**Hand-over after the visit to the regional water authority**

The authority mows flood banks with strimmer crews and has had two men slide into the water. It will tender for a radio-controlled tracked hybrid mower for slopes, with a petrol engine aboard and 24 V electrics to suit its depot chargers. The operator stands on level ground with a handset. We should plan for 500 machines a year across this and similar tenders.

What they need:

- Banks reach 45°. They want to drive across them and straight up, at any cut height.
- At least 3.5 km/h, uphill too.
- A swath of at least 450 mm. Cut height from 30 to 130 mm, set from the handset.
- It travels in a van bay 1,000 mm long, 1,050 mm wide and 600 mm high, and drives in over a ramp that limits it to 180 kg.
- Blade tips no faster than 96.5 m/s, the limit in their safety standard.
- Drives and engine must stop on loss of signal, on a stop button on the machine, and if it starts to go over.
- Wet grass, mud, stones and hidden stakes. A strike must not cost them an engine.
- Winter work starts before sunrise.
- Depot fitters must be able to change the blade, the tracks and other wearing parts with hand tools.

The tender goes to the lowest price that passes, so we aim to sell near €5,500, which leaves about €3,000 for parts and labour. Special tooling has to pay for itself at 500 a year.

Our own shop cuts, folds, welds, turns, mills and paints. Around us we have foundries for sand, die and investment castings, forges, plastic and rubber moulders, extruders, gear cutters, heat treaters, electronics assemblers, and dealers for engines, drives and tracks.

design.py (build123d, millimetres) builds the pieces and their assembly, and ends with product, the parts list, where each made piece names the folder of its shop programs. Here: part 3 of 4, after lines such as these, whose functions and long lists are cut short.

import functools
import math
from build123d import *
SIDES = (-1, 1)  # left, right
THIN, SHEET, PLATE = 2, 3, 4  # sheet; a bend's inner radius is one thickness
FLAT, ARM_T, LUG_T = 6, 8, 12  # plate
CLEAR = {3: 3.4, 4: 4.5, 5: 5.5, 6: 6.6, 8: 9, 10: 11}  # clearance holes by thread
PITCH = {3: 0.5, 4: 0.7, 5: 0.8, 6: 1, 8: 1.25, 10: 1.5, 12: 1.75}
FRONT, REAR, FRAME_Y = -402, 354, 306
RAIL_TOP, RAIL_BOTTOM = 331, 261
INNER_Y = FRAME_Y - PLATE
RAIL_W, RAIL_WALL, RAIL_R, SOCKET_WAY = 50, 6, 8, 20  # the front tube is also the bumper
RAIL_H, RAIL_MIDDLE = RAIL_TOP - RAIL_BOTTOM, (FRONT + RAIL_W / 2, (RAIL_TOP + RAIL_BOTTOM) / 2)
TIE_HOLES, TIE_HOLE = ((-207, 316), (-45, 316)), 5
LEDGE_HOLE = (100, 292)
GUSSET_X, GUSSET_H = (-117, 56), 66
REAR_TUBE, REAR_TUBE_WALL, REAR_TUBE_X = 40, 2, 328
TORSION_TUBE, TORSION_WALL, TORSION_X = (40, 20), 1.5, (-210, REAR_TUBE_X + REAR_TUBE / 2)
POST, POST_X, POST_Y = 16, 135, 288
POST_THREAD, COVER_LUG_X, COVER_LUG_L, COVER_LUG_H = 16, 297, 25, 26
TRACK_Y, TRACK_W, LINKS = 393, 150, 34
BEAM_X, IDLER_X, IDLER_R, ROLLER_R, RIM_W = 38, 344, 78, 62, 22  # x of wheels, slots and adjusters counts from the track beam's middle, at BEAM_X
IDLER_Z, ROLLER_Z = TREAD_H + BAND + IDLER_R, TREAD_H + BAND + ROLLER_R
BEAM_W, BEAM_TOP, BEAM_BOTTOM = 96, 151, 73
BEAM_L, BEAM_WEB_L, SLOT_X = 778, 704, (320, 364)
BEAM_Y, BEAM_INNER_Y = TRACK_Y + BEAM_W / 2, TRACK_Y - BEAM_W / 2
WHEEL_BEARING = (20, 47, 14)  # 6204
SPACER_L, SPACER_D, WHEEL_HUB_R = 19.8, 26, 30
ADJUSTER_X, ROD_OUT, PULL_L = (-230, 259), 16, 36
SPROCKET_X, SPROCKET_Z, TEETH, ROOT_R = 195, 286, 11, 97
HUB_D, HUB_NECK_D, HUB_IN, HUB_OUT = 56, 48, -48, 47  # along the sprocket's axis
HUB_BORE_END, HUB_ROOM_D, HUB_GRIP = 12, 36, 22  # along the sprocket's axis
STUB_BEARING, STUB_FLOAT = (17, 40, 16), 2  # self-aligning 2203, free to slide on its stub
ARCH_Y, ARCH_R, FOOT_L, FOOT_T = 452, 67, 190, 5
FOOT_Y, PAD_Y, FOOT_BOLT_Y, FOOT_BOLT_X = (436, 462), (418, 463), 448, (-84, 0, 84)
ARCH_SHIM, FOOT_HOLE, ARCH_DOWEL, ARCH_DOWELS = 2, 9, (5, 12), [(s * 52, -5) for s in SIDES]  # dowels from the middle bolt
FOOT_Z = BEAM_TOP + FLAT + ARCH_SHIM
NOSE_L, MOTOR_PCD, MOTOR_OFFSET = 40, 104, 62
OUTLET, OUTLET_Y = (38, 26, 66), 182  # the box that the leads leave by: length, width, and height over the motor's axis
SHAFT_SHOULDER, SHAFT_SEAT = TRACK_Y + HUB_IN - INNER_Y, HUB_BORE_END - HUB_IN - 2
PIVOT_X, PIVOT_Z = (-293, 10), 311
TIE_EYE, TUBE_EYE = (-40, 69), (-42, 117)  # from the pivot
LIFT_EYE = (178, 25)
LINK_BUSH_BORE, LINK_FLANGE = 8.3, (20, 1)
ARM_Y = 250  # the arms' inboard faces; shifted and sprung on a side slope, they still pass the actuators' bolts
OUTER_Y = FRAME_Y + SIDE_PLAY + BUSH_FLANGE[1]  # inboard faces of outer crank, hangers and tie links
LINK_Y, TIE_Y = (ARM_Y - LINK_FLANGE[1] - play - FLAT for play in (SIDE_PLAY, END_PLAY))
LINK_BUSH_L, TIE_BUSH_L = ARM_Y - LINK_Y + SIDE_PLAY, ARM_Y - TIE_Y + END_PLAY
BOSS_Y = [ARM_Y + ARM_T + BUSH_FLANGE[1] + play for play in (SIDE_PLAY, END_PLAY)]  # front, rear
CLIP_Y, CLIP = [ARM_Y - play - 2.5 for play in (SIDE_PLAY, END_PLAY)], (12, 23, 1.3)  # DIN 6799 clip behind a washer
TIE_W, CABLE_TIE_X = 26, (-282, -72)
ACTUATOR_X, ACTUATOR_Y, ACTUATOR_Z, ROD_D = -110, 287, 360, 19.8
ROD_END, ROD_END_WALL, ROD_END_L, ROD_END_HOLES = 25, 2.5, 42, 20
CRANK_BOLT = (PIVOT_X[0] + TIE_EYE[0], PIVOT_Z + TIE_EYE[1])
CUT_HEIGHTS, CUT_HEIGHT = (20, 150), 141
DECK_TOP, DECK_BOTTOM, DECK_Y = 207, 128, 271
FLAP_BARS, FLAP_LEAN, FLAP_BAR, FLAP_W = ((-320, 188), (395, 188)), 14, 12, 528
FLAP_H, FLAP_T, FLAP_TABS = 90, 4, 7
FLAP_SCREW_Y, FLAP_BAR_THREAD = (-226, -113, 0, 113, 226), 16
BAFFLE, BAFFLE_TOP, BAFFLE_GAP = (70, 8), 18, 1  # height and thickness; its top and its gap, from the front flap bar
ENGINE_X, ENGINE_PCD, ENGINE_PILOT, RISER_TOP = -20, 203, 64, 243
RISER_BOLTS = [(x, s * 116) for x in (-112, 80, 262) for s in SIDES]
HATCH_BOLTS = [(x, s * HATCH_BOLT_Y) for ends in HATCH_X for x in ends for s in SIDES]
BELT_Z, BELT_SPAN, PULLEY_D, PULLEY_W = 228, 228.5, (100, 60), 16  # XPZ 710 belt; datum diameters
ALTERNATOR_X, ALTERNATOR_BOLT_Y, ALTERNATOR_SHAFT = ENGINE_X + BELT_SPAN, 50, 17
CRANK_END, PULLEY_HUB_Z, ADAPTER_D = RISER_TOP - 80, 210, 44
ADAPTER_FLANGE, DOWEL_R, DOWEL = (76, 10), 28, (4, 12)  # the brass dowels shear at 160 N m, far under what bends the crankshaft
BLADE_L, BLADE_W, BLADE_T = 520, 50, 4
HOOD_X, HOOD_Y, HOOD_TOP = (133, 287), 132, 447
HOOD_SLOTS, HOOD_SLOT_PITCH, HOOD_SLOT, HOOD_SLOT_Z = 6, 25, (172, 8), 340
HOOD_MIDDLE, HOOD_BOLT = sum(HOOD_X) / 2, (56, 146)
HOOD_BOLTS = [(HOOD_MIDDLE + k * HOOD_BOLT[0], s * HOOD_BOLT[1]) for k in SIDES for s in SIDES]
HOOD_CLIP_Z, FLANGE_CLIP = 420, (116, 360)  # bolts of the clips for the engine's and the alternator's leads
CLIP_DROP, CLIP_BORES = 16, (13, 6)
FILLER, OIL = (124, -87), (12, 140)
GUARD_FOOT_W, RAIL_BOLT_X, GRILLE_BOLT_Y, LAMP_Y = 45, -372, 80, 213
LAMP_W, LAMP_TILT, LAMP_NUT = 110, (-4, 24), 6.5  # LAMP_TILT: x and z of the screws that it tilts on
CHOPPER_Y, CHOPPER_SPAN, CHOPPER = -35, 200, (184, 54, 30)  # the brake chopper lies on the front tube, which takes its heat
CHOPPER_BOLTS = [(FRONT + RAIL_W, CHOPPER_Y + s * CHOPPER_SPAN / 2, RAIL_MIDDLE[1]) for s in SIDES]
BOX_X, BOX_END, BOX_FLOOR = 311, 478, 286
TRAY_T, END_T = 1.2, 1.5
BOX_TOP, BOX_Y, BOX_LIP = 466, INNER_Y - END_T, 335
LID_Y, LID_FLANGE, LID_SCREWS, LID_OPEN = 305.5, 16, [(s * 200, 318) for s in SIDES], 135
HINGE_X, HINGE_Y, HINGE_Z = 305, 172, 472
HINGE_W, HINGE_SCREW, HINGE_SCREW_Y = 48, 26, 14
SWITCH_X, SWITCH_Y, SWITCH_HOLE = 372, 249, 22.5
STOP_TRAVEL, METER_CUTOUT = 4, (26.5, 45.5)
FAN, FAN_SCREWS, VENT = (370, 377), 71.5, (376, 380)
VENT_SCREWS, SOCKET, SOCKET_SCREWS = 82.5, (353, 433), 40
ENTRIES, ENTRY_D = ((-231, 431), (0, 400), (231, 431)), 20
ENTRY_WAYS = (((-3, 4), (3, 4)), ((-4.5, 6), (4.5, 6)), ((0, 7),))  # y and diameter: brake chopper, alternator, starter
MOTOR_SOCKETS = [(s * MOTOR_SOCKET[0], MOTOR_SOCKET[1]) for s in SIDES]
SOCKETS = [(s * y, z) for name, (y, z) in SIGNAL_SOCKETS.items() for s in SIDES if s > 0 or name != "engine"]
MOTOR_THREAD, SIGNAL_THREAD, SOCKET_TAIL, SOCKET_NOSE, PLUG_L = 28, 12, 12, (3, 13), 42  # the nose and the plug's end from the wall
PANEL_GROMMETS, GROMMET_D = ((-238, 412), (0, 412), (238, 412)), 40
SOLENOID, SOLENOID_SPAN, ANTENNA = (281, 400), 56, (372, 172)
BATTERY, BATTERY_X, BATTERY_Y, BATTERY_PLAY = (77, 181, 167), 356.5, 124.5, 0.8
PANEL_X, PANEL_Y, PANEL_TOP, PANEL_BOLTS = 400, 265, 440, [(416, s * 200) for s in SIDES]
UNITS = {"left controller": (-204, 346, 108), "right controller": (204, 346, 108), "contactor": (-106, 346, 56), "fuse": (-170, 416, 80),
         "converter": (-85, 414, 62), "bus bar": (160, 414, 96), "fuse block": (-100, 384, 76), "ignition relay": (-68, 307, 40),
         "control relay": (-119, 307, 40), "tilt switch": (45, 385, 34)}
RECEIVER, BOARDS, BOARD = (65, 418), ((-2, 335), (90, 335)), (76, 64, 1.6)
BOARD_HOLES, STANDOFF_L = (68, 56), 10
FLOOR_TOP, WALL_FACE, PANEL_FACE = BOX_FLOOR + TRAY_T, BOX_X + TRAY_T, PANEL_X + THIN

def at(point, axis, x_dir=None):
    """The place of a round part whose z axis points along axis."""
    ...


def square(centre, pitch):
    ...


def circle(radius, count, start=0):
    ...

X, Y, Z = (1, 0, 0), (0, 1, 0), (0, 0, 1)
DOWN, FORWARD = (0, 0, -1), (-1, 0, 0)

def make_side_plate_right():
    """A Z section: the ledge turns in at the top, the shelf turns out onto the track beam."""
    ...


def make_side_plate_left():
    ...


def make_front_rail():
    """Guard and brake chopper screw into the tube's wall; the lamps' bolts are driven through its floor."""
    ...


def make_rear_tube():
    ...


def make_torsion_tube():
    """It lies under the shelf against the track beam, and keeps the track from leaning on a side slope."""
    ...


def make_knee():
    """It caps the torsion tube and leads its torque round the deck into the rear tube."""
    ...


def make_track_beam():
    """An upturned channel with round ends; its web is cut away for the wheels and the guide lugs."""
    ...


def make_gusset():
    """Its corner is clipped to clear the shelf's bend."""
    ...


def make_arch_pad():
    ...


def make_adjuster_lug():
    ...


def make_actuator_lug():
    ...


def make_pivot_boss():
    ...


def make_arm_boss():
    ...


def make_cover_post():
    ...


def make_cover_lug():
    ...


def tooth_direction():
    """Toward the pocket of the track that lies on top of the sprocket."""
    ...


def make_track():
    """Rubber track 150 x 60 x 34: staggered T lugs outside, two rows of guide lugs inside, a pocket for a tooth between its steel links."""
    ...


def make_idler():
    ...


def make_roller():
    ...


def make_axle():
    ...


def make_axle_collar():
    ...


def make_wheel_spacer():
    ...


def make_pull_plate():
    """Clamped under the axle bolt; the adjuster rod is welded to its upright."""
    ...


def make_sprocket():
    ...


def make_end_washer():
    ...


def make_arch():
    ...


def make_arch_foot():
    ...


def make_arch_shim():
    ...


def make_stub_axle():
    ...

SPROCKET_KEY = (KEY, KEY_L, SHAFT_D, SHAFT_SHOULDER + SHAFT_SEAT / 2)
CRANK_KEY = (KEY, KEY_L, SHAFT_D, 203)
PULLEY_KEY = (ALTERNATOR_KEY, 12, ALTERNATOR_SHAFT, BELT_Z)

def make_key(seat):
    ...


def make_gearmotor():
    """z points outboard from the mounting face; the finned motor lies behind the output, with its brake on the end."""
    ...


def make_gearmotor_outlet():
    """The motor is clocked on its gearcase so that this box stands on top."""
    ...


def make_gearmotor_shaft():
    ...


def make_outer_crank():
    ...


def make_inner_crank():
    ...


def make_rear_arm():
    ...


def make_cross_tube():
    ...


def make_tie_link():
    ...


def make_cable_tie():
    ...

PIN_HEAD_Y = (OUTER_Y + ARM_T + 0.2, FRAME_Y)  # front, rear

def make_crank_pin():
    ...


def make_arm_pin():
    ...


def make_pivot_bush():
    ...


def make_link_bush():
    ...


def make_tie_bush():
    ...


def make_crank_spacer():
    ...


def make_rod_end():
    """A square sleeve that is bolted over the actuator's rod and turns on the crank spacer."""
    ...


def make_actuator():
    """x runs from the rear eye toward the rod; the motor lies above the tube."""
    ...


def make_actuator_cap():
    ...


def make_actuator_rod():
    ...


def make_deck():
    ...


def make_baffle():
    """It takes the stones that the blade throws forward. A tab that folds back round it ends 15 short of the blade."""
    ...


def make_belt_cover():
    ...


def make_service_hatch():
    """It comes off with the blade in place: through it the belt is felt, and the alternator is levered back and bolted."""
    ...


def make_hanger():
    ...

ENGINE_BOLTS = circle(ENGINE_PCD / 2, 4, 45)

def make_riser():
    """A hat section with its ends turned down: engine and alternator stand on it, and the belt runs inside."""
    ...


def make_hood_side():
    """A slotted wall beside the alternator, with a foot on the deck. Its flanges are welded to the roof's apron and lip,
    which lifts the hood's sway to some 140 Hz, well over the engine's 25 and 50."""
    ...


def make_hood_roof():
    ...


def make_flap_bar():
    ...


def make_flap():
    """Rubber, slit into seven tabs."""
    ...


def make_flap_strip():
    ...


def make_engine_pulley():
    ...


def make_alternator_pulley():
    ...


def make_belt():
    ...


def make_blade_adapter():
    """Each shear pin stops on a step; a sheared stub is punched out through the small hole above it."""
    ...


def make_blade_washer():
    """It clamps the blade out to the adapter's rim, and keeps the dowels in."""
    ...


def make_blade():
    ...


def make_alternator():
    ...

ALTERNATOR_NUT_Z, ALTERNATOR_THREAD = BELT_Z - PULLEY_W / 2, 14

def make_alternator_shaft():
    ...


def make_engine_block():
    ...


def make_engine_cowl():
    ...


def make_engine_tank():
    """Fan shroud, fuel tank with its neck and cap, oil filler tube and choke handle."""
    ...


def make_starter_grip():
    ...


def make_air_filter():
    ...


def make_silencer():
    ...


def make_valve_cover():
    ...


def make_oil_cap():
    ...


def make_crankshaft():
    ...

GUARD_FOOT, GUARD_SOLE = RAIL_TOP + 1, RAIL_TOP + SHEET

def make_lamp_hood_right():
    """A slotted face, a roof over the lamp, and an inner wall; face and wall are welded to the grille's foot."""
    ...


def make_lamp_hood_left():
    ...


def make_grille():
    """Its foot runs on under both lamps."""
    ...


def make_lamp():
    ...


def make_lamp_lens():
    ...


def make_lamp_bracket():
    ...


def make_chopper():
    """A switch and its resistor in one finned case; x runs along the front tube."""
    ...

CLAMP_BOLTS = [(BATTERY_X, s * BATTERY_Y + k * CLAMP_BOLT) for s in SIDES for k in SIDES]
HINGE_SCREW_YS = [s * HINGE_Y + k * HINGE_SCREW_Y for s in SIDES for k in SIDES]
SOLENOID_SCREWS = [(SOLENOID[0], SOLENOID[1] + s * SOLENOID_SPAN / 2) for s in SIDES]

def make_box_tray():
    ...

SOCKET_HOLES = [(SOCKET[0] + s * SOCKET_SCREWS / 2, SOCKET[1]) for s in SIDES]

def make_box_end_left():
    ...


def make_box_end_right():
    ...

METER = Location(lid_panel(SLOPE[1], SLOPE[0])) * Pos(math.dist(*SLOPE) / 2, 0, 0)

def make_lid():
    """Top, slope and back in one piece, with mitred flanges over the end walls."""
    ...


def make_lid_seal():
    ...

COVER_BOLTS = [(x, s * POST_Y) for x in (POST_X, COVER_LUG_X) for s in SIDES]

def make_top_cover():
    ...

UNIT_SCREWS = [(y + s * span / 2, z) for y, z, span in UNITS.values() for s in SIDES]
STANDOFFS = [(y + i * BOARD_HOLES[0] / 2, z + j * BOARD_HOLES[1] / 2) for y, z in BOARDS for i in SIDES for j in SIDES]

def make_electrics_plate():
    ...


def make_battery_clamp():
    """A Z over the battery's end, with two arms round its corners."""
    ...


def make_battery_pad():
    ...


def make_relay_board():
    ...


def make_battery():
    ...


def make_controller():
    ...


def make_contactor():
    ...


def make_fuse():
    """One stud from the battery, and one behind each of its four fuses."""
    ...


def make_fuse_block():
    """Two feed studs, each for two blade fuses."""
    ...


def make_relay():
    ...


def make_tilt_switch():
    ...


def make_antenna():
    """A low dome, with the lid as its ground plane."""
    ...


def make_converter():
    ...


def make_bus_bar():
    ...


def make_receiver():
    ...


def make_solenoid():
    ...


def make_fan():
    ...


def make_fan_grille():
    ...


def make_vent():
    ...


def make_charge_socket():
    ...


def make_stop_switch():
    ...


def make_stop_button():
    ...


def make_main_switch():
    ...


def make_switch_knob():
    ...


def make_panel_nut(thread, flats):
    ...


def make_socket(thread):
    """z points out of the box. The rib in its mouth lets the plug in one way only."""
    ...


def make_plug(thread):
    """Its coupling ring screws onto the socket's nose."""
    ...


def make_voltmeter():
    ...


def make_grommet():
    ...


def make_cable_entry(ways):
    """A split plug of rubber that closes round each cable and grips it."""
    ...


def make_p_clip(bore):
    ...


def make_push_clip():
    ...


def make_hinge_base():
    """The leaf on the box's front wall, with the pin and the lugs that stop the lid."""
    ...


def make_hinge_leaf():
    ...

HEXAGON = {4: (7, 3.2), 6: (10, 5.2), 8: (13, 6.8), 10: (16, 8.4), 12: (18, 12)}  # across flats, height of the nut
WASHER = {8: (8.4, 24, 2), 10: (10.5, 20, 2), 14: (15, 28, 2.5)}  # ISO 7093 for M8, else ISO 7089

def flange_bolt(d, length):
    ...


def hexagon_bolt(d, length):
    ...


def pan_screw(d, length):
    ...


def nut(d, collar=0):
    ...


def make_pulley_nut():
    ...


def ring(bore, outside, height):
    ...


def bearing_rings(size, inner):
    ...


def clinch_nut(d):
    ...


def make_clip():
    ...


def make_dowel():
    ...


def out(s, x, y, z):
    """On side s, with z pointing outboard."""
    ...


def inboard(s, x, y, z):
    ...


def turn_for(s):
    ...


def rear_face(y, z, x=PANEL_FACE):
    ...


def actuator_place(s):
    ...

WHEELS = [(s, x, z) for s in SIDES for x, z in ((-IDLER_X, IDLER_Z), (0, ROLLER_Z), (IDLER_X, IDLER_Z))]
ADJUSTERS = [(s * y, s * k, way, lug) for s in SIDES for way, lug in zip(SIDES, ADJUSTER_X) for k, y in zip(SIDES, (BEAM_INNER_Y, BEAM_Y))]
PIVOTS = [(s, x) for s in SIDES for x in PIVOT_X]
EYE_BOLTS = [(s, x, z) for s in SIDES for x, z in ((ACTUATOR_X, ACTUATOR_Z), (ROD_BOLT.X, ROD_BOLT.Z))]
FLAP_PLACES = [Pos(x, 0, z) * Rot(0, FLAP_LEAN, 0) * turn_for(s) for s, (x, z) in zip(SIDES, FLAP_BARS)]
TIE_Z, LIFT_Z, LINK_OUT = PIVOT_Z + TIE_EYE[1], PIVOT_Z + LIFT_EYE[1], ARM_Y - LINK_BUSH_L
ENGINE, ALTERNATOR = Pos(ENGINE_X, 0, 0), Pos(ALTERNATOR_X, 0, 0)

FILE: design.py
END_Y, HATCH_Z = BOX_Y + END_T, DECK_TOP - SHEET - THIN
FIRST_SLOT = HOOD_MIDDLE - HOOD_SLOT_PITCH * (HOOD_SLOTS - 1) / 2
HOOD_CLIPS = [at((FIRST_SLOT, HOOD_Y - THIN, HOOD_CLIP_Z), Y, DOWN), *[at((HOOD_X[1] - THIN, s * FLANGE_CLIP[0], FLANGE_CLIP[1]), X, (0, -s, 0)) for s in SIDES]]
RAIL_CLIPS = [at((LEDGE_HOLE[0], s * LEDGE_HOLE[1], RAIL_TOP), Z, (0, -s, 0)) for s in SIDES]
SIDE_CLIPS = [inboard(s, TIE_HOLES[0][0], INNER_Y, TIE_HOLES[0][1]) for s in SIDES]
CHOPPER_PLACE = rear_face(CHOPPER_Y, RAIL_MIDDLE[1], FRONT + RAIL_W)

if __name__ == "__main__":
    keyed = {s: at((SPROCKET_X, s * INNER_Y, SPROCKET_Z), (0, s, 0), tooth_direction()) for s in SIDES}
    hub = {s: keyed[s] * Pos(0, 0, TRACK_Y - INNER_Y) for s in SIDES}
    inner_6204, outer_6204 = bearing_rings(WHEEL_BEARING, 28.6)
    inner_2203, outer_2203 = bearing_rings(STUB_BEARING, 24)
    wheel_seats = [out(s, BEAM_X + x, TRACK_Y + k * (SPACER_L + WHEEL_BEARING[2]) / 2 - WHEEL_BEARING[2] / 2, z) for s, x, z in WHEELS for k in SIDES]
    adjuster_faces = [at((BEAM_X + lug + k * LUG_T / 2, y + face * ROD_OUT, IDLER_Z), (k, 0, 0), Z) for y, face, way, lug in ADJUSTERS for k in SIDES]
    pulls = [at((BEAM_X + way * IDLER_X, y, IDLER_Z), (0, face, 0), (-way, 0, 0)) for y, face, way, lug in ADJUSTERS]
    axles = [out(s, BEAM_X + x, TRACK_Y, z) for s, x, z in WHEELS]
    feet = [Pos(SPROCKET_X, s * FOOT_BOLT_Y, FOOT_Z) * turn_for(s) for s in SIDES]
    clamps = [Pos(BATTERY_X, s * BATTERY_Y, FLOOR_TOP) * turn_for(k) for s in SIDES for k in SIDES]
    tie_ends = [inboard(s, x + TIE_EYE[0], ARM_Y - TIE_BUSH_L, TIE_Z) for s, x in PIVOTS]
    lamps = [Pos(RAIL_BOLT_X, s * LAMP_Y, GUARD_SOLE) for s in SIDES]
    hinges = [Pos(HINGE_X, s * HINGE_Y, HINGE_Z) for s in SIDES]

    motor_sockets, signal_sockets = ([at((BOX_X, y, z), FORWARD, Z) for y, z in places] for places in (MOTOR_SOCKETS, SOCKETS))

    def copies(piece, places):
        return [place * piece for place in places]

    assembly = Compound(children=[
        Pos() * make_side_plate_left(),  # Side plate left-1
        Pos() * make_side_plate_right(),  # Side plate right-1
        Pos() * make_front_rail(),  # Front rail-1
        Pos(REAR_TUBE_X, 0, BOX_FLOOR - REAR_TUBE / 2) * make_rear_tube(),  # Rear tube-1
        *copies(make_track_beam(), [Pos(BEAM_X, s * TRACK_Y, 0) for s in SIDES]),  # Track beam
        *copies(make_torsion_tube(), [Pos(0, s * (BEAM_INNER_Y - TORSION_TUBE[0] / 2), BEAM_TOP - TORSION_TUBE[1] / 2) for s in SIDES]),  # Torsion tube
        *copies(make_knee(), [Pos(TORSION_X[1] + ARM_T / 2, 0, 0) * turn_for(s) for s in SIDES]),  # Knee
        *copies(make_gusset(), [Pos(x, s * FRAME_Y, BEAM_TOP + PLATE) * turn_for(s) for s in SIDES for x in GUSSET_X]),  # Gusset
        *copies(make_arch_pad(), [Pos(SPROCKET_X, s * FOOT_BOLT_Y, BEAM_TOP) * turn_for(s) for s in SIDES]),  # Arch pad
        *copies(make_adjuster_lug(), [Pos(BEAM_X + lug, y + face * ROD_OUT, IDLER_Z) * turn_for(face) for y, face, way, lug in ADJUSTERS]),  # Adjuster lug
        *copies(make_actuator_lug(), [Pos(ACTUATOR_X, s * ACTUATOR_Y + k * (ROD_END - PLATE) / 2, ACTUATOR_Z) for s in SIDES for k in SIDES]),  # Actuator lug
        *copies(make_pivot_boss(), [out(s, PIVOT_X[0], BOSS_Y[0], PIVOT_Z) for s in SIDES]),  # Pivot boss
        *copies(make_arm_boss(), [out(s, PIVOT_X[1], BOSS_Y[1], PIVOT_Z) for s in SIDES]),  # Arm boss
        *copies(make_cover_post(), [Pos(POST_X, s * POST_Y, BOX_TOP - THIN) for s in SIDES]),  # Cover post
        *copies(make_cover_lug(), [Pos(COVER_LUG_X, s * POST_Y, BOX_TOP - THIN) for s in SIDES]),  # Cover lug
        Pos() * make_box_tray(),  # Box tray-1
        Pos(0, -BOX_Y - END_T / 2, 0) * make_box_end_left(),  # Box end left-1
        Pos(0, BOX_Y + END_T / 2, 0) * make_box_end_right(),  # Box end right-1

        *copies(make_track(), [Pos(0, s * TRACK_Y, 0) for s in SIDES]),  # Track
        *copies(make_idler(), [out(s, BEAM_X + x, TRACK_Y, z) for s, x, z in WHEELS if x]),  # Idler
        *copies(make_roller(), [out(s, BEAM_X + x, TRACK_Y, z) for s, x, z in WHEELS if not x]),  # Roller
        *copies(outer_6204, wheel_seats),  # Wheel bearing outer ring
        *copies(inner_6204, wheel_seats),  # Wheel bearing inner ring
        *copies(make_axle(), axles),  # Axle
        *copies(make_wheel_spacer(), axles),  # Wheel spacer
        *copies(make_axle_collar(), axles),  # Axle collar
        *copies(flange_bolt(10, 25), [at((BEAM_X + x, s * (TRACK_Y + k * (BEAM_W / 2 + PLATE * bool(x))), z), (0, s * k, 0), X) for s, x, z in WHEELS for k in SIDES]),  # Axle bolt
        *copies(make_pull_plate(), pulls),  # Pull plate
        *copies(hexagon_bolt(10, 120), [place * at((PULL_L - PLATE, 0, ROD_OUT), FORWARD, Y) for place in pulls]),  # Adjuster rod
        *copies(ring(*WASHER[10]), adjuster_faces),  # Adjuster washer
        *copies(nut(10), [place * Pos(0, 0, WASHER[10][2]) for place in adjuster_faces]),  # Adjuster nut
        *copies(make_gearmotor(), [out(s, SPROCKET_X, INNER_Y, SPROCKET_Z) for s in SIDES]),  # Gearmotor
        *copies(make_gearmotor_outlet(), [Pos(SPROCKET_X + MOTOR_OFFSET, s * OUTLET_Y, SPROCKET_Z) for s in SIDES]),  # Gearmotor outlet
        *copies(make_gearmotor_shaft(), keyed.values()),  # Gearmotor shaft
        *copies(flange_bolt(8, 20), [out(s, SPROCKET_X + x, FRAME_Y, SPROCKET_Z + z) for s in SIDES for x, z in circle(MOTOR_PCD / 2, 4)]),  # Gearmotor bolt
        *copies(make_key(SPROCKET_KEY), keyed.values()),  # Sprocket key
        *copies(make_sprocket(), hub.values()),  # Sprocket
        *copies(make_end_washer(), [hub[s] * Pos(0, 0, HUB_BORE_END) for s in SIDES]),  # End washer
        *copies(flange_bolt(10, 25), [hub[s] * Pos(0, 0, HUB_BORE_END + FLAT) for s in SIDES]),  # Sprocket bolt
        *copies(outer_2203, [hub[s] * Pos(0, 0, HUB_OUT - STUB_BEARING[2]) for s in SIDES]),  # Stub bearing outer ring
        *copies(inner_2203, [hub[s] * Pos(0, 0, HUB_OUT - STUB_BEARING[2]) for s in SIDES]),  # Stub bearing inner ring
        *copies(make_arch(), [Pos(SPROCKET_X, s * (ARCH_Y + FLAT / 2), SPROCKET_Z) for s in SIDES]),  # Arch
        *copies(make_arch_foot(), feet),  # Arch foot
        *copies(make_arch_shim(), [foot * Pos(0, 0, -ARCH_SHIM) for foot in feet]),  # Arch shim
        *copies(ring(3, *ARCH_DOWEL), [foot * Pos(x, y, FOOT_T - ARCH_DOWEL[1]) for foot in feet for x, y in ARCH_DOWELS]),  # Arch dowel
        *copies(make_stub_axle(), [out(s, SPROCKET_X, ARCH_Y, SPROCKET_Z) for s in SIDES]),  # Stub axle
        *copies(flange_bolt(6, 16), [Pos(SPROCKET_X + x, s * FOOT_BOLT_Y, FOOT_Z + FOOT_T) for s in SIDES for x in FOOT_BOLT_X]),  # Arch bolt

        Pos(PIVOT_X[0] + TUBE_EYE[0], 0, PIVOT_Z + TUBE_EYE[1]) * make_cross_tube(),  # Cross tube-1
        *copies(make_outer_crank(), [Pos(PIVOT_X[0], s * (OUTER_Y + ARM_T / 2), PIVOT_Z) for s in SIDES]),  # Outer crank
        *copies(make_inner_crank(), [Pos(PIVOT_X[0], s * (ARM_Y + ARM_T / 2), PIVOT_Z) for s in SIDES]),  # Inner crank
        *copies(make_rear_arm(), [Pos(PIVOT_X[1], s * (ARM_Y + ARM_T / 2), PIVOT_Z) for s in SIDES]),  # Rear arm
        *copies(make_pivot_bush(), [*[inboard(s, x, ARM_Y + ARM_T, PIVOT_Z) for s, x in PIVOTS], *[out(s, PIVOT_X[0], OUTER_Y, PIVOT_Z) for s in SIDES]]),  # Pivot bush
        *copies(make_crank_pin(), [out(s, PIVOT_X[0], PIN_HEAD_Y[0], PIVOT_Z) for s in SIDES]),  # Crank pin
        *copies(make_arm_pin(), [out(s, PIVOT_X[1], PIN_HEAD_Y[1], PIVOT_Z) for s in SIDES]),  # Arm pin
        *copies(ring(*WASHER[14]), [out(s, x, y, PIVOT_Z) for s in SIDES for x, y in zip(PIVOT_X, CLIP_Y)]),  # Pin washer
        *copies(make_clip(), [inboard(s, x, y, PIVOT_Z) for s in SIDES for x, y in zip(PIVOT_X, CLIP_Y)]),  # Pin clip
        *copies(make_tie_link(), [Pos(CRANK_BOLT[0], s * (TIE_Y + FLAT / 2), TIE_Z) for s in SIDES]),  # Tie link
        *copies(make_cable_tie(), [Pos(x, s * (TIE_Y + FLAT / 2), TIE_Z) for s in SIDES for x in CABLE_TIE_X]),  # Cable tie
        *copies(make_link_bush(), [inboard(s, x + LIFT_EYE[0], ARM_Y - LINK_FLANGE[1], LIFT_Z) for s, x in PIVOTS]),  # Link bush
        *copies(make_tie_bush(), [inboard(s, x + TIE_EYE[0], ARM_Y - LINK_FLANGE[1], TIE_Z) for s, x in PIVOTS]),  # Tie bush
        *copies(make_crank_spacer(), [out(s, CRANK_BOLT[0], ARM_Y + ARM_T, TIE_Z) for s in SIDES]),  # Crank spacer
        *copies(flange_bolt(8, 90), [out(s, CRANK_BOLT[0], OUTER_Y + ARM_T, TIE_Z) for s in SIDES]),  # Crank bolt
        *copies(flange_bolt(8, 30), [out(s, PIVOT_X[1] + TIE_EYE[0], ARM_Y + ARM_T, TIE_Z) for s in SIDES]),  # Tie bolt
        *copies(ring(*WASHER[8]), tie_ends),  # Tie washer
        *copies(nut(8, 2.4), [place * Pos(0, 0, WASHER[8][2]) for place in tie_ends]),  # Tie nut
        *copies(flange_bolt(8, 20), [inboard(s, x + LIFT_EYE[0], LINK_OUT, LIFT_Z) for s, x in PIVOTS]),  # Hanger bolt
        *copies(make_actuator(), map(actuator_place, SIDES)),  # Actuator
        *copies(make_actuator_cap(), map(actuator_place, SIDES)),  # Actuator cap
        *copies(make_actuator_rod(), map(actuator_place, SIDES)),  # Actuator rod
        *copies(make_rod_end(), map(actuator_place, SIDES)),  # Rod end
        *copies(flange_bolt(8, 35), [out(s, x, ACTUATOR_Y + ROD_END / 2, z) for s, x, z in EYE_BOLTS]),  # Eye bolt
        *copies(nut(8, 2.4), [inboard(s, x, ACTUATOR_Y - ROD_END / 2, z) for s, x, z in EYE_BOLTS]),  # Eye nut

        Pos() * make_deck(),  # Deck-1
        *copies(make_hanger(), [Pos(x + LIFT_EYE[0], s * (LINK_Y + FLAT / 2), LIFT_Z) for s, x in PIVOTS]),  # Hanger
        FLAP_PLACES[0] * Pos(-FLAP_BAR / 2 - BAFFLE_GAP - BAFFLE[1], 0, 0) * make_baffle(),  # Baffle-1
        Pos() * make_riser(),  # Riser-1
        *copies(flange_bolt(8, 20), [at((x, y, DECK_TOP - SHEET), DOWN) for x, y in RISER_BOLTS]),  # Riser bolt
        *copies(nut(8, 2.4), [Pos(x, y, DECK_TOP + SHEET) for x, y in RISER_BOLTS]),  # Riser nut
        Pos(0, 0, HATCH_Z) * make_belt_cover(),  # Belt cover-1
        Pos(0, 0, HATCH_Z) * make_service_hatch(),  # Service hatch-1
        *copies(clinch_nut(6), [Pos(x, y, DECK_TOP) for x, y in HATCH_BOLTS]),  # Hatch nut
        *copies(flange_bolt(6, 12), [at((x, y, HATCH_Z), DOWN) for x, y in HATCH_BOLTS]),  # Hatch bolt
        ENGINE * make_engine_block(),  # Engine block-1
        ENGINE * make_engine_tank(),  # Engine tank-1
        ENGINE * make_engine_cowl(),  # Engine cowl-1
        ENGINE * make_starter_grip(),  # Starter grip-1
        ENGINE * make_air_filter(),  # Air filter-1
        ENGINE * make_silencer(),  # Silencer-1
        ENGINE * make_valve_cover(),  # Valve cover-1
        ENGINE * Pos(*OIL, 0) * make_oil_cap(),  # Oil cap-1
        ENGINE * Rot(0, 0, 90) * make_crankshaft(),  # Crankshaft-1
        ENGINE * Rot(0, 0, 90) * make_key(CRANK_KEY),  # Crank key-1
        *copies(flange_bolt(8, 20), [at((ENGINE_X + x, y, RISER_TOP - SHEET), DOWN) for x, y in ENGINE_BOLTS]),  # Engine bolt
        Pos(ENGINE_X, 0, BELT_Z) * Rot(0, 0, 90) * make_engine_pulley(),  # Engine pulley-1
        Pos(ENGINE_X, 0, CUT_HEIGHT + BLADE_T) * Rot(0, 0, 90) * make_blade_adapter(),  # Blade adapter-1
        *copies(make_dowel(), [Pos(ENGINE_X + s * DOWEL_R, 0, CUT_HEIGHT) for s in SIDES]),  # Blade dowel
        Pos(ENGINE_X, 0, CUT_HEIGHT) * make_blade(),  # Blade-1
        Pos(ENGINE_X, 0, CUT_HEIGHT - PLATE) * make_blade_washer(),  # Blade washer-1
        at((ENGINE_X, 0, CUT_HEIGHT - PLATE), DOWN) * flange_bolt(10, 50),  # Blade bolt-1
        ALTERNATOR * make_alternator(),  # Alternator-1
        ALTERNATOR * make_alternator_shaft(),  # Alternator shaft-1
        ALTERNATOR * make_key(PULLEY_KEY),  # Alternator key-1
        Pos(ALTERNATOR_X, 0, BELT_Z) * make_alternator_pulley(),  # Alternator pulley-1
        at((ALTERNATOR_X, 0, ALTERNATOR_NUT_Z), DOWN) * make_pulley_nut(),  # Pulley nut-1
        *copies(flange_bolt(8, 20), [at((ALTERNATOR_X, s * ALTERNATOR_BOLT_Y, RISER_TOP - SHEET), DOWN) for s in SIDES]),  # Alternator bolt
        Pos(ENGINE_X, 0, BELT_Z) * make_belt(),  # Belt-1
        *copies(make_hood_side(), [Pos(HOOD_MIDDLE, 0, 0) * turn_for(s) for s in SIDES]),  # Hood side
        Pos() * make_hood_roof(),  # Hood roof-1
        *copies(flange_bolt(6, 16), [at((x, y, DECK_TOP - SHEET), DOWN) for x, y in HOOD_BOLTS]),  # Hood bolt
        *copies(nut(6, 1.8), [Pos(x, y, DECK_TOP + THIN) for x, y in HOOD_BOLTS]),  # Hood nut
        HOOD_CLIPS[0] * make_p_clip(CLIP_BORES[0]),  # Starter lead clip-1
        *copies(make_p_clip(CLIP_BORES[1]), HOOD_CLIPS[1:]),  # Alternator lead clip
        *copies(flange_bolt(6, 12), [place * at((0, 0, -THIN), DOWN) for place in HOOD_CLIPS]),  # Clip bolt
        *copies(nut(6, 1.8), [place * Pos(0, 0, THIN) * Rot(0, 0, 30) for place in HOOD_CLIPS]),  # Clip nut
        *copies(make_flap_bar(), FLAP_PLACES),  # Flap bar
        *copies(make_flap(), [place * Pos(FLAP_BAR / 2, 0, 0) for place in FLAP_PLACES]),  # Flap
        *copies(make_flap_strip(), [place * Pos(FLAP_BAR / 2 + FLAP_T, 0, 0) for place in FLAP_PLACES]),  # Flap strip
        *copies(pan_screw(5, 16), [place * at((FLAP_BAR / 2 + FLAP_T + THIN, y, 0), X) for place in FLAP_PLACES for y in FLAP_SCREW_Y]),  # Flap screw
        *copies(flange_bolt(6, 16), [out(s, x, DECK_Y, z) for x, z in FLAP_BARS for s in SIDES]),  # Flap bolt

        Pos() * make_grille(),  # Grille-1
        Pos() * make_lamp_hood_left(),  # Lamp hood left-1
        Pos() * make_lamp_hood_right(),  # Lamp hood right-1
        *copies(flange_bolt(6, 12), [Pos(RAIL_BOLT_X, s * GRILLE_BOLT_Y, GUARD_SOLE) for s in SIDES]),  # Guard bolt
        *copies(make_lamp(), lamps),  # Lamp
        *copies(make_lamp_lens(), lamps),  # Lamp lens
        *copies(make_lamp_bracket(), lamps),  # Lamp bracket
        *copies(flange_bolt(6, 12), [place * out(s, LAMP_TILT[0], LAMP_W / 2 + THIN, LAMP_TILT[1]) for place in lamps for s in SIDES]),  # Lamp screw
        *copies(flange_bolt(8, 20), [place * at((0, 0, -SHEET - RAIL_WALL), DOWN, Y) for place in lamps]),  # Lamp bolt
        CHOPPER_PLACE * make_chopper(),  # Brake chopper-1
        *copies(flange_bolt(6, 12), [rear_face(y, z, x + THIN) for x, y, z in CHOPPER_BOLTS]),  # Chopper bolt
        *copies(make_push_clip(), SIDE_CLIPS),  # Cable clip
        *copies(make_p_clip(CLIP_BORES[0]), RAIL_CLIPS),  # Rail clip
        *copies(flange_bolt(6, 12), [place * Pos(0, 0, THIN) for place in RAIL_CLIPS]),  # Rail clip bolt

        Pos() * make_top_cover(),  # Top cover-1
        *copies(flange_bolt(6, 12), [Pos(x, y, BOX_TOP) for x, y in COVER_BOLTS]),  # Cover bolt
        Pos() * make_lid(),  # Lid-1
        Pos() * make_lid_seal(),  # Lid seal-1
        Pos(*ANTENNA, BOX_TOP) * make_antenna(),  # Antenna-1
        *copies(make_hinge_base(), hinges),  # Hinge base
        *copies(make_hinge_leaf(), hinges),  # Hinge leaf
        *copies(pan_screw(4, 8), [at((BOX_X - 4, y, HINGE_Z - HINGE_SCREW), FORWARD) for y in HINGE_SCREW_YS]),  # Base screw
        *copies(clinch_nut(4), [rear_face(y, HINGE_Z - HINGE_SCREW, WALL_FACE) for y in HINGE_SCREW_YS]),  # Base nut
        *copies(pan_screw(4, 8), [Pos(HINGE_X + HINGE_SCREW, y, BOX_TOP + 4) for y in HINGE_SCREW_YS]),  # Leaf screw
        *copies(clinch_nut(4), [at((HINGE_X + HINGE_SCREW, y, BOX_TOP - THIN), DOWN) for y in HINGE_SCREW_YS]),  # Leaf nut
        *copies(clinch_nut(5), [at((BOX_END - THIN - TRAY_T, y, z), FORWARD) for y, z in LID_SCREWS]),  # Lid nut
        *copies(pan_screw(5, 10), [rear_face(y, z, BOX_END) for y, z in LID_SCREWS]),  # Lid screw
        Pos(SWITCH_X, 0, BOX_TOP) * make_stop_switch(),  # Stop switch-1
        Pos(SWITCH_X, 0, BOX_TOP) * make_stop_button(),  # Stop button-1
        Pos(SWITCH_X, SWITCH_Y, BOX_TOP) * make_main_switch(),  # Main switch-1
        Pos(SWITCH_X, SWITCH_Y, BOX_TOP) * make_switch_knob(),  # Switch knob-1
        *copies(make_panel_nut(22, 26), [at((SWITCH_X, y, BOX_TOP - THIN), DOWN) for y in (0, SWITCH_Y)]),  # Switch nut
        METER * make_voltmeter(),  # Voltmeter-1
        inboard(-1, FAN[0], BOX_Y, FAN[1]) * make_fan(),  # Fan-1
        out(-1, FAN[0], END_Y, FAN[1]) * make_fan_grille(),  # Fan grille-1
        *copies(pan_screw(4, 40), [out(-1, x, END_Y + 4, z) for x, z in square(FAN, FAN_SCREWS)]),  # Fan screw
        *copies(nut(4, 1.8), [inboard(-1, x, BOX_Y - 25, z) for x, z in square(FAN, FAN_SCREWS)]),  # Fan nut
        out(-1, SOCKET[0], END_Y, SOCKET[1]) * make_charge_socket(),  # Charge socket-1
        *copies(pan_screw(4, 8), [out(-1, x, END_Y + 3, z) for x, z in SOCKET_HOLES]),  # Socket screw
        *copies(clinch_nut(4), [inboard(-1, x, BOX_Y, z) for x, z in SOCKET_HOLES]),  # Socket nut
        out(1, VENT[0], END_Y, VENT[1]) * make_vent(),  # Vent-1
        *copies(pan_screw(4, 8), [out(1, x, END_Y + 3, z) for x, z in square(VENT, VENT_SCREWS)]),  # Vent screw
        *copies(clinch_nut(4), [inboard(1, x, BOX_Y, z) for x, z in square(VENT, VENT_SCREWS)]),  # Vent nut
        *copies(make_grommet(), [rear_face(y, z, PANEL_X) for y, z in PANEL_GROMMETS]),  # Grommet
        rear_face(*ENTRIES[0], BOX_X) * make_cable_entry(ENTRY_WAYS[0]),  # Cable entry left-1
        rear_face(*ENTRIES[1], BOX_X) * make_cable_entry(ENTRY_WAYS[1]),  # Cable entry middle-1
        rear_face(*ENTRIES[2], BOX_X) * make_cable_entry(ENTRY_WAYS[2]),  # Cable entry right-1
        *copies(make_socket(MOTOR_THREAD), motor_sockets),  # Motor socket
        *copies(make_plug(MOTOR_THREAD), motor_sockets),  # Motor plug
        *copies(make_panel_nut(MOTOR_THREAD, 32), [rear_face(y, z, WALL_FACE) for y, z in MOTOR_SOCKETS]),  # Motor socket nut
        *copies(make_socket(SIGNAL_THREAD), signal_sockets),  # Signal socket
        *copies(make_plug(SIGNAL_THREAD), signal_sockets),  # Signal plug
        *copies(make_panel_nut(SIGNAL_THREAD, 15), [rear_face(y, z, WALL_FACE) for y, z in SOCKETS]),  # Signal socket nut
        rear_face(*SOLENOID, WALL_FACE) * make_solenoid(),  # Starter solenoid-1
        *copies(pan_screw(4, 6), [rear_face(y, z, WALL_FACE + THIN) for y, z in SOLENOID_SCREWS]),  # Solenoid screw
        *copies(clinch_nut(4), [at((BOX_X, y, z), FORWARD) for y, z in SOLENOID_SCREWS]),  # Solenoid nut
        *copies(make_battery(), [Pos(BATTERY_X, s * BATTERY_Y, FLOOR_TOP) for s in SIDES]),  # Battery
        *copies(make_battery_clamp(), clamps),  # Battery clamp
        *copies(make_battery_pad(), clamps),  # Battery pad
        *copies(clinch_nut(6), [at((x, y, BOX_FLOOR), DOWN) for x, y in CLAMP_BOLTS]),  # Clamp nut
        *copies(flange_bolt(6, 12), [Pos(x, y, FLOOR_TOP + THIN) for x, y in CLAMP_BOLTS]),  # Clamp bolt
        Pos() * make_electrics_plate(),  # Electrics plate-1
        *copies(clinch_nut(6), [Pos(x, y, FLOOR_TOP + THIN) for x, y in PANEL_BOLTS]),  # Floor nut
        *copies(flange_bolt(6, 12), [at((x, y, BOX_FLOOR), DOWN) for x, y in PANEL_BOLTS]),  # Floor bolt
        *copies(make_controller(), [rear_face(*UNITS[name][:2]) for name in ("left controller", "right controller")]),  # Speed controller
        rear_face(*UNITS["contactor"][:2]) * make_contactor(),  # Contactor-1
        rear_face(*UNITS["fuse"][:2]) * make_fuse(),  # Fuse-1

        rear_face(*UNITS["fuse block"][:2]) * make_fuse_block(),  # Fuse block-1
        rear_face(*UNITS["ignition relay"][:2]) * make_relay(),  # Ignition relay-1
        rear_face(*UNITS["control relay"][:2]) * make_relay(),  # Control relay-1
        rear_face(*UNITS["tilt switch"][:2]) * make_tilt_switch(),  # Tilt switch-1
        rear_face(*UNITS["converter"][:2]) * make_converter(),  # Converter-1
        rear_face(*UNITS["bus bar"][:2]) * make_bus_bar(),  # Bus bar-1
        rear_face(*RECEIVER) * make_receiver(),  # Receiver-1
        *copies(pan_screw(4, 6), [rear_face(y, z, PANEL_FACE + THIN) for y, z in UNIT_SCREWS]),  # Unit screw
        *copies(clinch_nut(4), [at((PANEL_X, y, z), FORWARD) for y, z in UNIT_SCREWS]),  # Unit nut
        *copies(ring(3, 4.2, STANDOFF_L), [rear_face(y, z, PANEL_X) for y, z in STANDOFFS]),  # Standoff
        *copies(make_relay_board(), [rear_face(y, z, PANEL_X + STANDOFF_L) for y, z in BOARDS]),  # Relay board
        *copies(pan_screw(3, 6), [rear_face(y, z, PANEL_X + STANDOFF_L + BOARD[2]) for y, z in STANDOFFS]),  # Board screw
    ])

    # ------------------------------------------------------------ Product

    BLUE, BLACK, BRIGHT, YELLOW = "#1434b4 paint", "#1b1b1d paint", "zinc steel", "#c9b877 paint"  # YELLOW: yellow passivated zinc
    S235, S355, DC01, TURNING = "mild steel S235", "structural steel S355", "steel DC01", "free-cutting steel 11SMnPb30"
    ALUMINIUM = "aluminium 5052-H32"  # for what stands high over the rear idlers: nose up, the machine then stays on its tracks past 45 degrees

    def made(material, finish, *names, **more):
        return {name: {"folder": name.lower().replace(" ", "_"), "material": material, "finish": finish, **more} for name in names}

    def bought(name, finish, material, grams, **more):
        return {"bought": name, "finish": finish, "material": material, "grams": grams, **more}

    def thread(d, start, end, male=False, pitch=None):
        return {"male": male, "d": d, "pitch": pitch or PITCH[d], "from": list(start), "to": list(end)}

    def screw(name, d, length, finish, locked):
        return {"bought": name + " with thread-locking patch" * locked, "finish": finish, "material": "steel",
                "threads": [thread(d, (0, 0, 0), (0, 0, -length), True)]}

    def flanged(d, length, finish=YELLOW, locked=True):
        """Only a bolt that takes a lock nut goes without the patch."""
        return screw(f"flange bolt ISO 4162 M{d}x{length} 8.8", d, length, finish, locked)

    def panned(d, length, *names):
        return {name: screw(f"pan head screw ISO 7045 M{d}x{length}", d, length, BRIGHT, True) for name in names}

    def standard(name, *pieces):
        return {piece: {"bought": name} for piece in pieces}

    def connector(use, name, d, grams):
        def fine(z0, z1, male=False):
            return thread(d, (0, 0, z0), (0, 0, z1), male, 1)

        threads = [fine(0, -SOCKET_TAIL, True), fine(*SOCKET_NOSE, True)], [fine(SOCKET_NOSE[0] + 1, SOCKET_NOSE[1])], [fine(0, 4)]
        return {f"{use} {part}": bought(f"{sold} of a {name}", "black plastic", "PA6", mass, threads=own)
                for part, sold, mass, own in zip(("socket", "plug", "socket nut"), ("panel socket", "plug", "panel nut"), grams, threads)}

    def some(name, *numbers):
        return [f"{name}-{n}" for n in numbers]

    def every(name, count):
        return some(name, *range(1, count + 1))

    def put(names, way=None, travel=60, **more):
        return {"put": [names] if isinstance(names, str) else names, **({"from": list(way), "travel": travel} if way else {}), **more}

    def aside(name, steps, way=None, travel=60, **more):
        """Built as a group, then put in."""
        return [{"group": name, "steps": steps}, put("@" + name, way, travel, **more)]

    # Governed to 3,000 rpm, the engine gives 13 N m and the blade's tips 82 m/s.
    ENGINE_NAME = "four-stroke petrol motor RV225, 224 cc, 5.2 kW: vertical-shaft engine with 24 V electric start and a fuel valve that shuts without current"
    # 2.39 N m at 3,000 rpm and 90% give 64 N m at 100 rpm: 4 km/h, and 614 N a track, of which a 45 degree slope takes 607.
    # The long tracks, the thick front tube and the light box and covers keep the centre of mass 320 ahead of the rear idlers. At the highest cut it is 251 high,
    # so the machine stands nose uphill to nearly 52 degrees; if it rears, the tilt switch stops drives and engine.
    GEARMOTOR = "brushless geared motor 24 V 750 W, 30:1, with Hall sensors and 6 N m spring-applied brake"
    ACTUATOR = "linear actuator 24 V 50 W 1500 N, 60 mm stroke, self-locking screw, limit switches set to 56 mm"
    GENERATOR = "alternator 28 V 35 A with regulator"
    LAMP, HINGE = "LED work lamp 24 V 18 W", "torque hinge 48 mm, 1.2 N m, with stop"  # the lid's weight asks 1.5 N m of the pair
    STOP, SELECTOR = "latching emergency stop switch 22 mm, 24 V 5 A, NC", "selector switch 22 mm, 24 V 5 A"
    ENGINE_PARTS = ["Engine block-1", "Engine tank-1", "Engine cowl-1", "Starter grip-1", "Air filter-1", "Silencer-1", "Valve cover-1", "Oil cap-1"]
    switch_thread = [thread(22, (0, 0, 0), (0, 0, -14), True, 1)]

    pieces = {
        **made(S235, BLUE, "Side plate left", "Side plate right", "Front rail", "Rear tube", "Track beam", "Torsion tube", "Knee", "Gusset", "Arch pad",
               "Adjuster lug", "Actuator lug", "Pivot boss", "Arm boss", "Cover post", "Cover lug", "Pull plate", "Rear arm", "Tie link", "Flap bar"),
        **made(S355, BLUE, "Grille", "Lamp hood left", "Lamp hood right"),
        **made(DC01, BLUE, "Box tray", "Box end left", "Box end right"),
        **made(ALUMINIUM, BLUE, "Lid", "Top cover", "Hood side", "Hood roof"),
        **made(S235, BLACK, "Arch", "Arch foot", "Stub axle", "Cross tube", "Outer crank", "Inner crank", "Hanger", "Baffle"),
        **made(S355, BLACK, "Deck", "Riser"),
        **made(DC01, BLACK, "Flap strip", "Belt cover", "Service hatch"),
        **made(DC01, BRIGHT, "Arch shim"),
        **made(ALUMINIUM, "aluminium", "Electrics plate", "Battery clamp"),
        **made(S235, BRIGHT, "Rod end", "Wheel spacer"),
        **made(S355, BRIGHT, "End washer", "Blade washer"),
        **made(TURNING, BRIGHT, "Crank pin", "Arm pin"),
        **made("steel C45", BRIGHT, "Axle", "Axle collar", "Crank spacer", "Blade adapter", "Engine pulley", "Alternator pulley"),
        **made("cast iron", BLACK, "Idler", "Roller"),
        **made("ductile iron", BLACK, "Sprocket"),
        **made("phosphor bronze", "bronze", "Pivot bush", "Link bush", "Tie bush"),
        **made("alloy steel 42CrMo4", BLACK, "Blade"),
        **made("rubber NR", "black rubber", "Flap"),
        **made("FR4", "green", "Relay board"),
        "Track": bought("rubber track 150 x 60 x 34 with steel links and cord", "#33373b rubber", "rubber", 9560),
        "Belt": bought("cogged V-belt XPZ 710", "black rubber", "rubber", 50),
        "Gearmotor": bought(GEARMOTOR, BLACK, "aluminium", 6090, threads=[thread(8, (x, y, 0), (x, y, -20)) for x, y in circle(MOTOR_PCD / 2, 4)]),
        "Gearmotor outlet": bought(GEARMOTOR, BLACK, "aluminium", 30),
        "Gearmotor shaft": bought(GEARMOTOR, "steel", "steel", 380, threads=[thread(10, (0, 0, SHAFT_SHOULDER + SHAFT_SEAT),
                (0, 0, SHAFT_SHOULDER + SHAFT_SEAT - 24))]),
        "Actuator": bought(ACTUATOR, "#d5d8dc paint", "aluminium", 850),
        "Actuator cap": bought(ACTUATOR, "black plastic", "PA6", 10),
        "Actuator rod": bought(ACTUATOR, "#d5d8dc paint", "aluminium", 120),
        "Engine block": bought(ENGINE_NAME, "aluminium", "aluminium", 9300,
                               threads=[thread(8, (x, y, RISER_TOP), (x, y, RISER_TOP + 20)) for x, y in ENGINE_BOLTS]),
        "Engine tank": bought(ENGINE_NAME, "#1b1b1d plastic", "HDPE", 2600),
        "Engine cowl": bought(ENGINE_NAME, "#2b2c2f plastic", "PP", 900),
        "Starter grip": bought(ENGINE_NAME, "#1b1b1d plastic", "PA6", 50),
        "Air filter": bought(ENGINE_NAME, "#3a3c40 plastic", "PP", 350),
        "Silencer": bought(ENGINE_NAME, BLACK, "steel", 800),
        "Valve cover": bought(ENGINE_NAME, "chrome", "steel", 150),
        "Oil cap": bought(ENGINE_NAME, "#f29a2e plastic", "PA6", 30),
        "Crankshaft": bought(ENGINE_NAME, "steel", "steel", 750, threads=[thread(10, (0, 0, CRANK_END), (0, 0, CRANK_END + 32))]),
        "Alternator": bought(GENERATOR, "aluminium", "aluminium", 3000,
                             threads=[thread(8, (0, s * ALTERNATOR_BOLT_Y, RISER_TOP), (0, s * ALTERNATOR_BOLT_Y, RISER_TOP + 20)) for s in SIDES]),
        "Alternator shaft": bought(GENERATOR, "steel", "steel", 350,
                                   threads=[thread(12, (0, 0, ALTERNATOR_NUT_Z + 1), (0, 0, ALTERNATOR_NUT_Z - ALTERNATOR_THREAD), True)]),
        "Pulley nut": bought("all-metal flange lock nut DIN 6927 M12", BRIGHT, "steel", 21, threads=[thread(12, (0, 0, 0), (0, 0, HEXAGON[12][1]))]),
        "Sprocket key": bought("parallel key DIN 6885 A 8x7x56", "steel", "steel", 24),
        "Crank key": bought("parallel key DIN 6885 A 8x7x56", "steel", "steel", 24),
        "Alternator key": bought("parallel key DIN 6885 A 5x5x12", "steel", "steel", 2),
        "Lamp": bought(LAMP, BLACK, "aluminium", 260, threads=[thread(6, *[(LAMP_TILT[0], s * (LAMP_W / 2 - depth), LAMP_TILT[1]) for depth in (0, 12)])
                for s in SIDES]),
        "Lamp lens": bought(LAMP, "clear", "PC", 30),
        "Lamp bracket": bought("U bracket 110 mm for a work lamp, with M8 weld nut", BRIGHT, "steel", 75, threads=[thread(8, (0, 0, THIN), (0, 0, THIN + LAMP_NUT))]),
        "Hinge base": bought(HINGE, BLACK, "zinc", 45),
        "Hinge leaf": bought(HINGE, BLACK, "zinc", 45),
        "Stop switch": bought(STOP, "#f2b01e plastic", "PA6", 35, threads=switch_thread),
        "Stop button": bought(STOP, "#e0342c plastic", "PA6", 12),
        "Main switch": bought(SELECTOR, "chrome", "PA6", 35, threads=switch_thread),
        "Switch knob": bought(SELECTOR, "black plastic", "PA6", 5),
        "Switch nut": bought("panel nut M22x1", "black plastic", "PA6", 2, threads=[thread(22, (0, 0, 0), (0, 0, 4), pitch=1)]),
        "Voltmeter": bought("snap-in panel voltmeter 5 to 60 V", "black plastic", "ABS", 20),
        "Fan": bought("fan 80 x 25, 24 V 2 W", "black plastic", "PBT", 80),
        "Fan grille": bought("fan filter grille 80 mm", "black plastic", "ABS", 15),
        "Vent": bought("aluminium mesh vent 92 mm", "aluminium", "aluminium", 20),
        "Charge socket": bought("charging socket 24 V 5 A with flap", "black plastic", "PA6", 25),
        "Grommet": bought("grommet 40 x 36", "black rubber", "rubber EPDM", 3),
        **{f"Cable entry {place}": bought("split cable gland 20 mm with strain relief", "black rubber", "rubber EPDM", 3) for place in ("left", "middle", "right")},
        **connector("Motor", "circular connector M28, 3 poles, 60 A, IP67, keyed", MOTOR_THREAD, (30, 45, 6)),
        **connector("Signal", "circular connector M12, 4 A, IP67, keyed and coded for its circuit", SIGNAL_THREAD, (7, 10, 2)),
        **{name: bought(f"rubber-lined cable clamp DIN 3016, {CLIP_BORES[k]} mm", BLACK, "steel", 8)
           for name, k in (("Starter lead clip", 0), ("Rail clip", 0), ("Alternator lead clip", 1))},
        "Cable tie": bought("cable tie 4 x 100", "black plastic", "PA6", 1),
        "Lid seal": bought("self-adhesive EPDM foam tape 9 x 6", "black rubber", "foam", 5),
        "Cable clip": bought("fir-tree cable clip for a 5 mm hole", "black plastic", "PA6", 1),
        "Battery pad": bought("self-adhesive EPDM foam 24 x 20 x 6", "black rubber", "foam", 1),
        "Antenna": bought("self-adhesive dome antenna 2.4 GHz, IP67", "black plastic", "ABS", 15),
        "Starter solenoid": bought("starter solenoid 24 V 100 A", BRIGHT, "steel", 160),
        "Battery": bought("sealed lead-acid battery 12 V 24 Ah", "#2a2a2c plastic", "ABS", 6300),
        "Speed controller": bought("brushless motor controller 24 V 60 A with key input, brake output, RC input and neutral start lock", "aluminium", "aluminium", 380),
        "Contactor": bought("main contactor 24 V 150 A", "black plastic", "PA6", 220),
        "Fuse": bought("bolt-down fuse box 32 V, 4 ways, with fuses of 40, 50, 30 and 125 A", "#b02020 plastic", "PA6", 110),
        "Fuse block": bought("blade fuse block 32 V, 2 x 2 ways, with fuses of 5, 7.5, 5 and 15 A", "black plastic", "PA6", 45),
        **{f"{use} relay": bought("changeover relay 24 V 30 A", "black plastic", "PA6", 35) for use in ("Ignition", "Control")},
        "Tilt switch": bought("damped tilt switch 24 V 1 A, NC, opens at 50 degrees", "black plastic", "PA6", 15),
        "Brake chopper": bought("brake chopper 24 V 35 A with 0.9 ohm resistor, 1 kW for 30 s, set to 29.5 V, IP65", BLACK, "aluminium", 550),
        "Converter": bought("DC converter 24 V to 5 V 3 A", "black plastic", "PA6", 40),
        "Bus bar": bought("minus bus bar 150 A, five studs", "brass", "PA6", 90),
        "Receiver": bought("radio receiver 2.4 GHz 5 V, 6 channels, fail-safe", "#20603a plastic", "ABS", 15),
        "Axle bolt": flanged(10, 25), "Sprocket bolt": flanged(10, 25), "Blade bolt": flanged(10, 50),
        "Gearmotor bolt": flanged(8, 20), "Engine bolt": flanged(8, 20), "Alternator bolt": flanged(8, 20), "Hanger bolt": flanged(8, 20, BRIGHT),
        "Arch bolt": flanged(6, 16), "Flap bolt": flanged(6, 16, BLUE), "Lamp screw": flanged(6, 12, BRIGHT),
        "Cover bolt": flanged(6, 12), "Floor bolt": flanged(6, 12), "Hatch bolt": flanged(6, 12), "Clamp bolt": flanged(6, 12),
        "Guard bolt": flanged(6, 12), "Chopper bolt": flanged(6, 12), "Rail clip bolt": flanged(6, 12), "Lamp bolt": flanged(8, 20, BRIGHT),
        "Riser bolt": flanged(8, 20, locked=False), "Hood bolt": flanged(6, 16, locked=False), "Clip bolt": flanged(6, 12, BLACK, False),
        "Crank bolt": flanged(8, 90, BRIGHT, False), "Tie bolt": flanged(8, 30, BRIGHT, False),
        "Eye bolt": flanged(8, 35, BRIGHT, False),  # the rear one is a pivot: its lock nut is run up only until it touches
        "Adjuster rod": screw("hexagon bolt ISO 4017 M10x120 A2-70", 10, 120, "steel", False) | {"material": "stainless steel 304"},  # unplated, for the weld
        "Arch dowel": bought("slotted spring pin ISO 8752 5x12", "steel", "steel", 1),
        "Blade dowel": bought("brass shear pin 4 x 12", "brass", "brass", 1.5),
        "Tie washer": bought("large washer ISO 7093 M8", BRIGHT, "steel", 6),
        **{f"{name} bearing {part} ring": bought(f"sealed {kind}-2RS", "steel", "steel", grams)
           for name, kind, weights in (("Wheel", "ball bearing 6204", (30, 76)), ("Stub", "self-aligning ball bearing 2203", (30, 60)))
           for part, grams in zip(("inner", "outer"), weights)},
        **panned(5, 16, "Flap screw"), **panned(5, 10, "Lid screw"), **panned(3, 6, "Board screw"), **panned(4, 6, "Unit screw", "Solenoid screw"),
        **panned(4, 8, "Base screw", "Leaf screw", "Socket screw", "Vent screw"), **standard("ISO7045 M4x40", "Fan screw"),
        **standard("ISO4032 M10", "Adjuster nut"), **standard("ISO7040 M8", "Tie nut", "Eye nut", "Riser nut"),
        **standard("ISO7040 M6", "Hood nut", "Clip nut"), **standard("ISO10511 M4", "Fan nut"),
        **standard("ISO7089 M10", "Adjuster washer"), **standard("ISO7089 M14", "Pin washer"),
        **standard("CLINCH M4", "Base nut", "Leaf nut", "Socket nut", "Vent nut", "Solenoid nut", "Unit nut"),
        **standard("CLINCH M5", "Lid nut"), **standard("CLINCH M6", "Floor nut", "Clamp nut", "Hatch nut"), **standard("STANDOFF M3x10", "Standoff"),
        **standard("DIN6799 12", "Pin clip"),
    }

    NAMED = ((1, -1, "left"), (2, 1, "right"))  # copy number, side, name
    WHEEL_NAMES = [f"{hand} {place}" for hand in ("left", "right") for place in ("front idler", "roller", "rear idler")]
    WHEEL_COPIES = ["Idler-1", "Roller-1", "Idler-2", "Idler-3", "Roller-2", "Idler-4"]
    LEAD_CLIPS = ["Starter lead clip-1", *every("Alternator lead clip", 2)]
    deck_parts = ["Deck-1", "Baffle-1", *every("Hanger", 4), "Riser-1", *every("Riser bolt", 6), *every("Riser nut", 6), *ENGINE_PARTS, *every("Engine bolt", 4),
                  "Alternator-1", *every("Alternator bolt", 2), "Belt-1", "Belt cover-1", "Service hatch-1", *every("Hatch nut", 8), *every("Hatch bolt", 8),
                  *every("Hood side", 2), "Hood roof-1", *every("Hood bolt", 4), *every("Hood nut", 4), *LEAD_CLIPS, *every("Clip bolt", 3), *every("Clip nut", 3),
                  *every("Flap bar", 2), *every("Flap", 2), *every("Flap strip", 2), *every("Flap screw", 10), *every("Flap bolt", 4)]
    bodies = {
        "frame": ["Front rail-1"],
        "crank": ["Cross tube-1", *every("Outer crank", 2), *every("Inner crank", 2), *some("Pivot bush", 1, 3, 5, 6), *some("Link bush", 1, 3),
                  *some("Tie bush", 1, 3), *every("Crank spacer", 2),
                  *every("Crank bolt", 2), *some("Tie washer", 1, 3), *some("Tie nut", 1, 3), *some("Hanger bolt", 1, 3)],
        "deck": deck_parts,
        "blade": ["Crankshaft-1", "Crank key-1", "Engine pulley-1", "Blade adapter-1", *every("Blade dowel", 2), "Blade-1", "Blade washer-1", "Blade bolt-1"],
        "alternator rotor": ["Alternator shaft-1", "Alternator key-1", "Alternator pulley-1", "Pulley nut-1"],
        "lid": ["Lid-1", *every("Hinge leaf", 2), *every("Leaf screw", 4), *every("Leaf nut", 4), "Stop switch-1", "Main switch-1",
                *every("Switch nut", 2), "Voltmeter-1", "Lid seal-1", "Antenna-1"],
        "stop button": ["Stop button-1"],
        "switch knob": ["Switch knob-1"],
        **{name: [copy, *some("Wheel bearing outer ring", 2 * k + 1, 2 * k + 2)] for k, (name, copy) in enumerate(zip(WHEEL_NAMES, WHEEL_COPIES))},
    }

    def joint(name, kind, on, moves, point, axis=Y, **more):
        return {"name": name, "type": kind, "on": on, "moves": moves, "at": list(point), "axis": list(axis), **more}

    def loop(first, second, point):
        return {"between": [first, second], "at": list(point), "axis": list(Y)}

    joints = [
        joint("crank", "hinge", "frame", "crank", (PIVOT_X[0], 0, PIVOT_Z)),
        joint("deck", "hinge", "crank", "deck", (PIVOT_X[0] + LIFT_EYE[0], 0, LIFT_Z)),
        joint("blade", "hinge", "deck", "blade", (ENGINE_X, 0, RISER_TOP), DOWN),
        joint("alternator", "hinge", "deck", "alternator rotor", (ALTERNATOR_X, 0, RISER_TOP), DOWN),
        joint("lid", "hinge", "frame", "lid", (HINGE_X, 0, HINGE_Z), (0, -1, 0), range=[0, LID_OPEN], holds_by=["Hinge base-1", "Hinge leaf-1"],
              after={"left lid screw": 3600, "right lid screw": 3600}),
        joint("stop button", "slide", "lid", "stop button", (SWITCH_X, 0, BOX_TOP), DOWN, range=[0, STOP_TRAVEL], holds_by=["Stop switch-1", "Stop button-1"]),
        joint("main switch", "hinge", "lid", "switch knob", (SWITCH_X, SWITCH_Y, BOX_TOP), DOWN, range=[0, 90], holds_by=["Main switch-1", "Switch knob-1"]),
    ]
    stops = [{"joint": "lid", "at": 0, "between": ["Lid-1", "Box tray-1"]}, {"joint": "lid", "at": LID_OPEN, "between": ["Hinge leaf-1", "Hinge base-1"]}]
    # With its axle bolts eased and its jack nuts run back, an idler slides in; both give the track 87 of slack. The slots go 20 further out
    # for a track that has stretched; this one is new and taut, and so ends the range
    bolt_play = (CLEAR[10] - 10) / 2
    run_in = IDLER_X - SLOT_X[0] + bolt_play
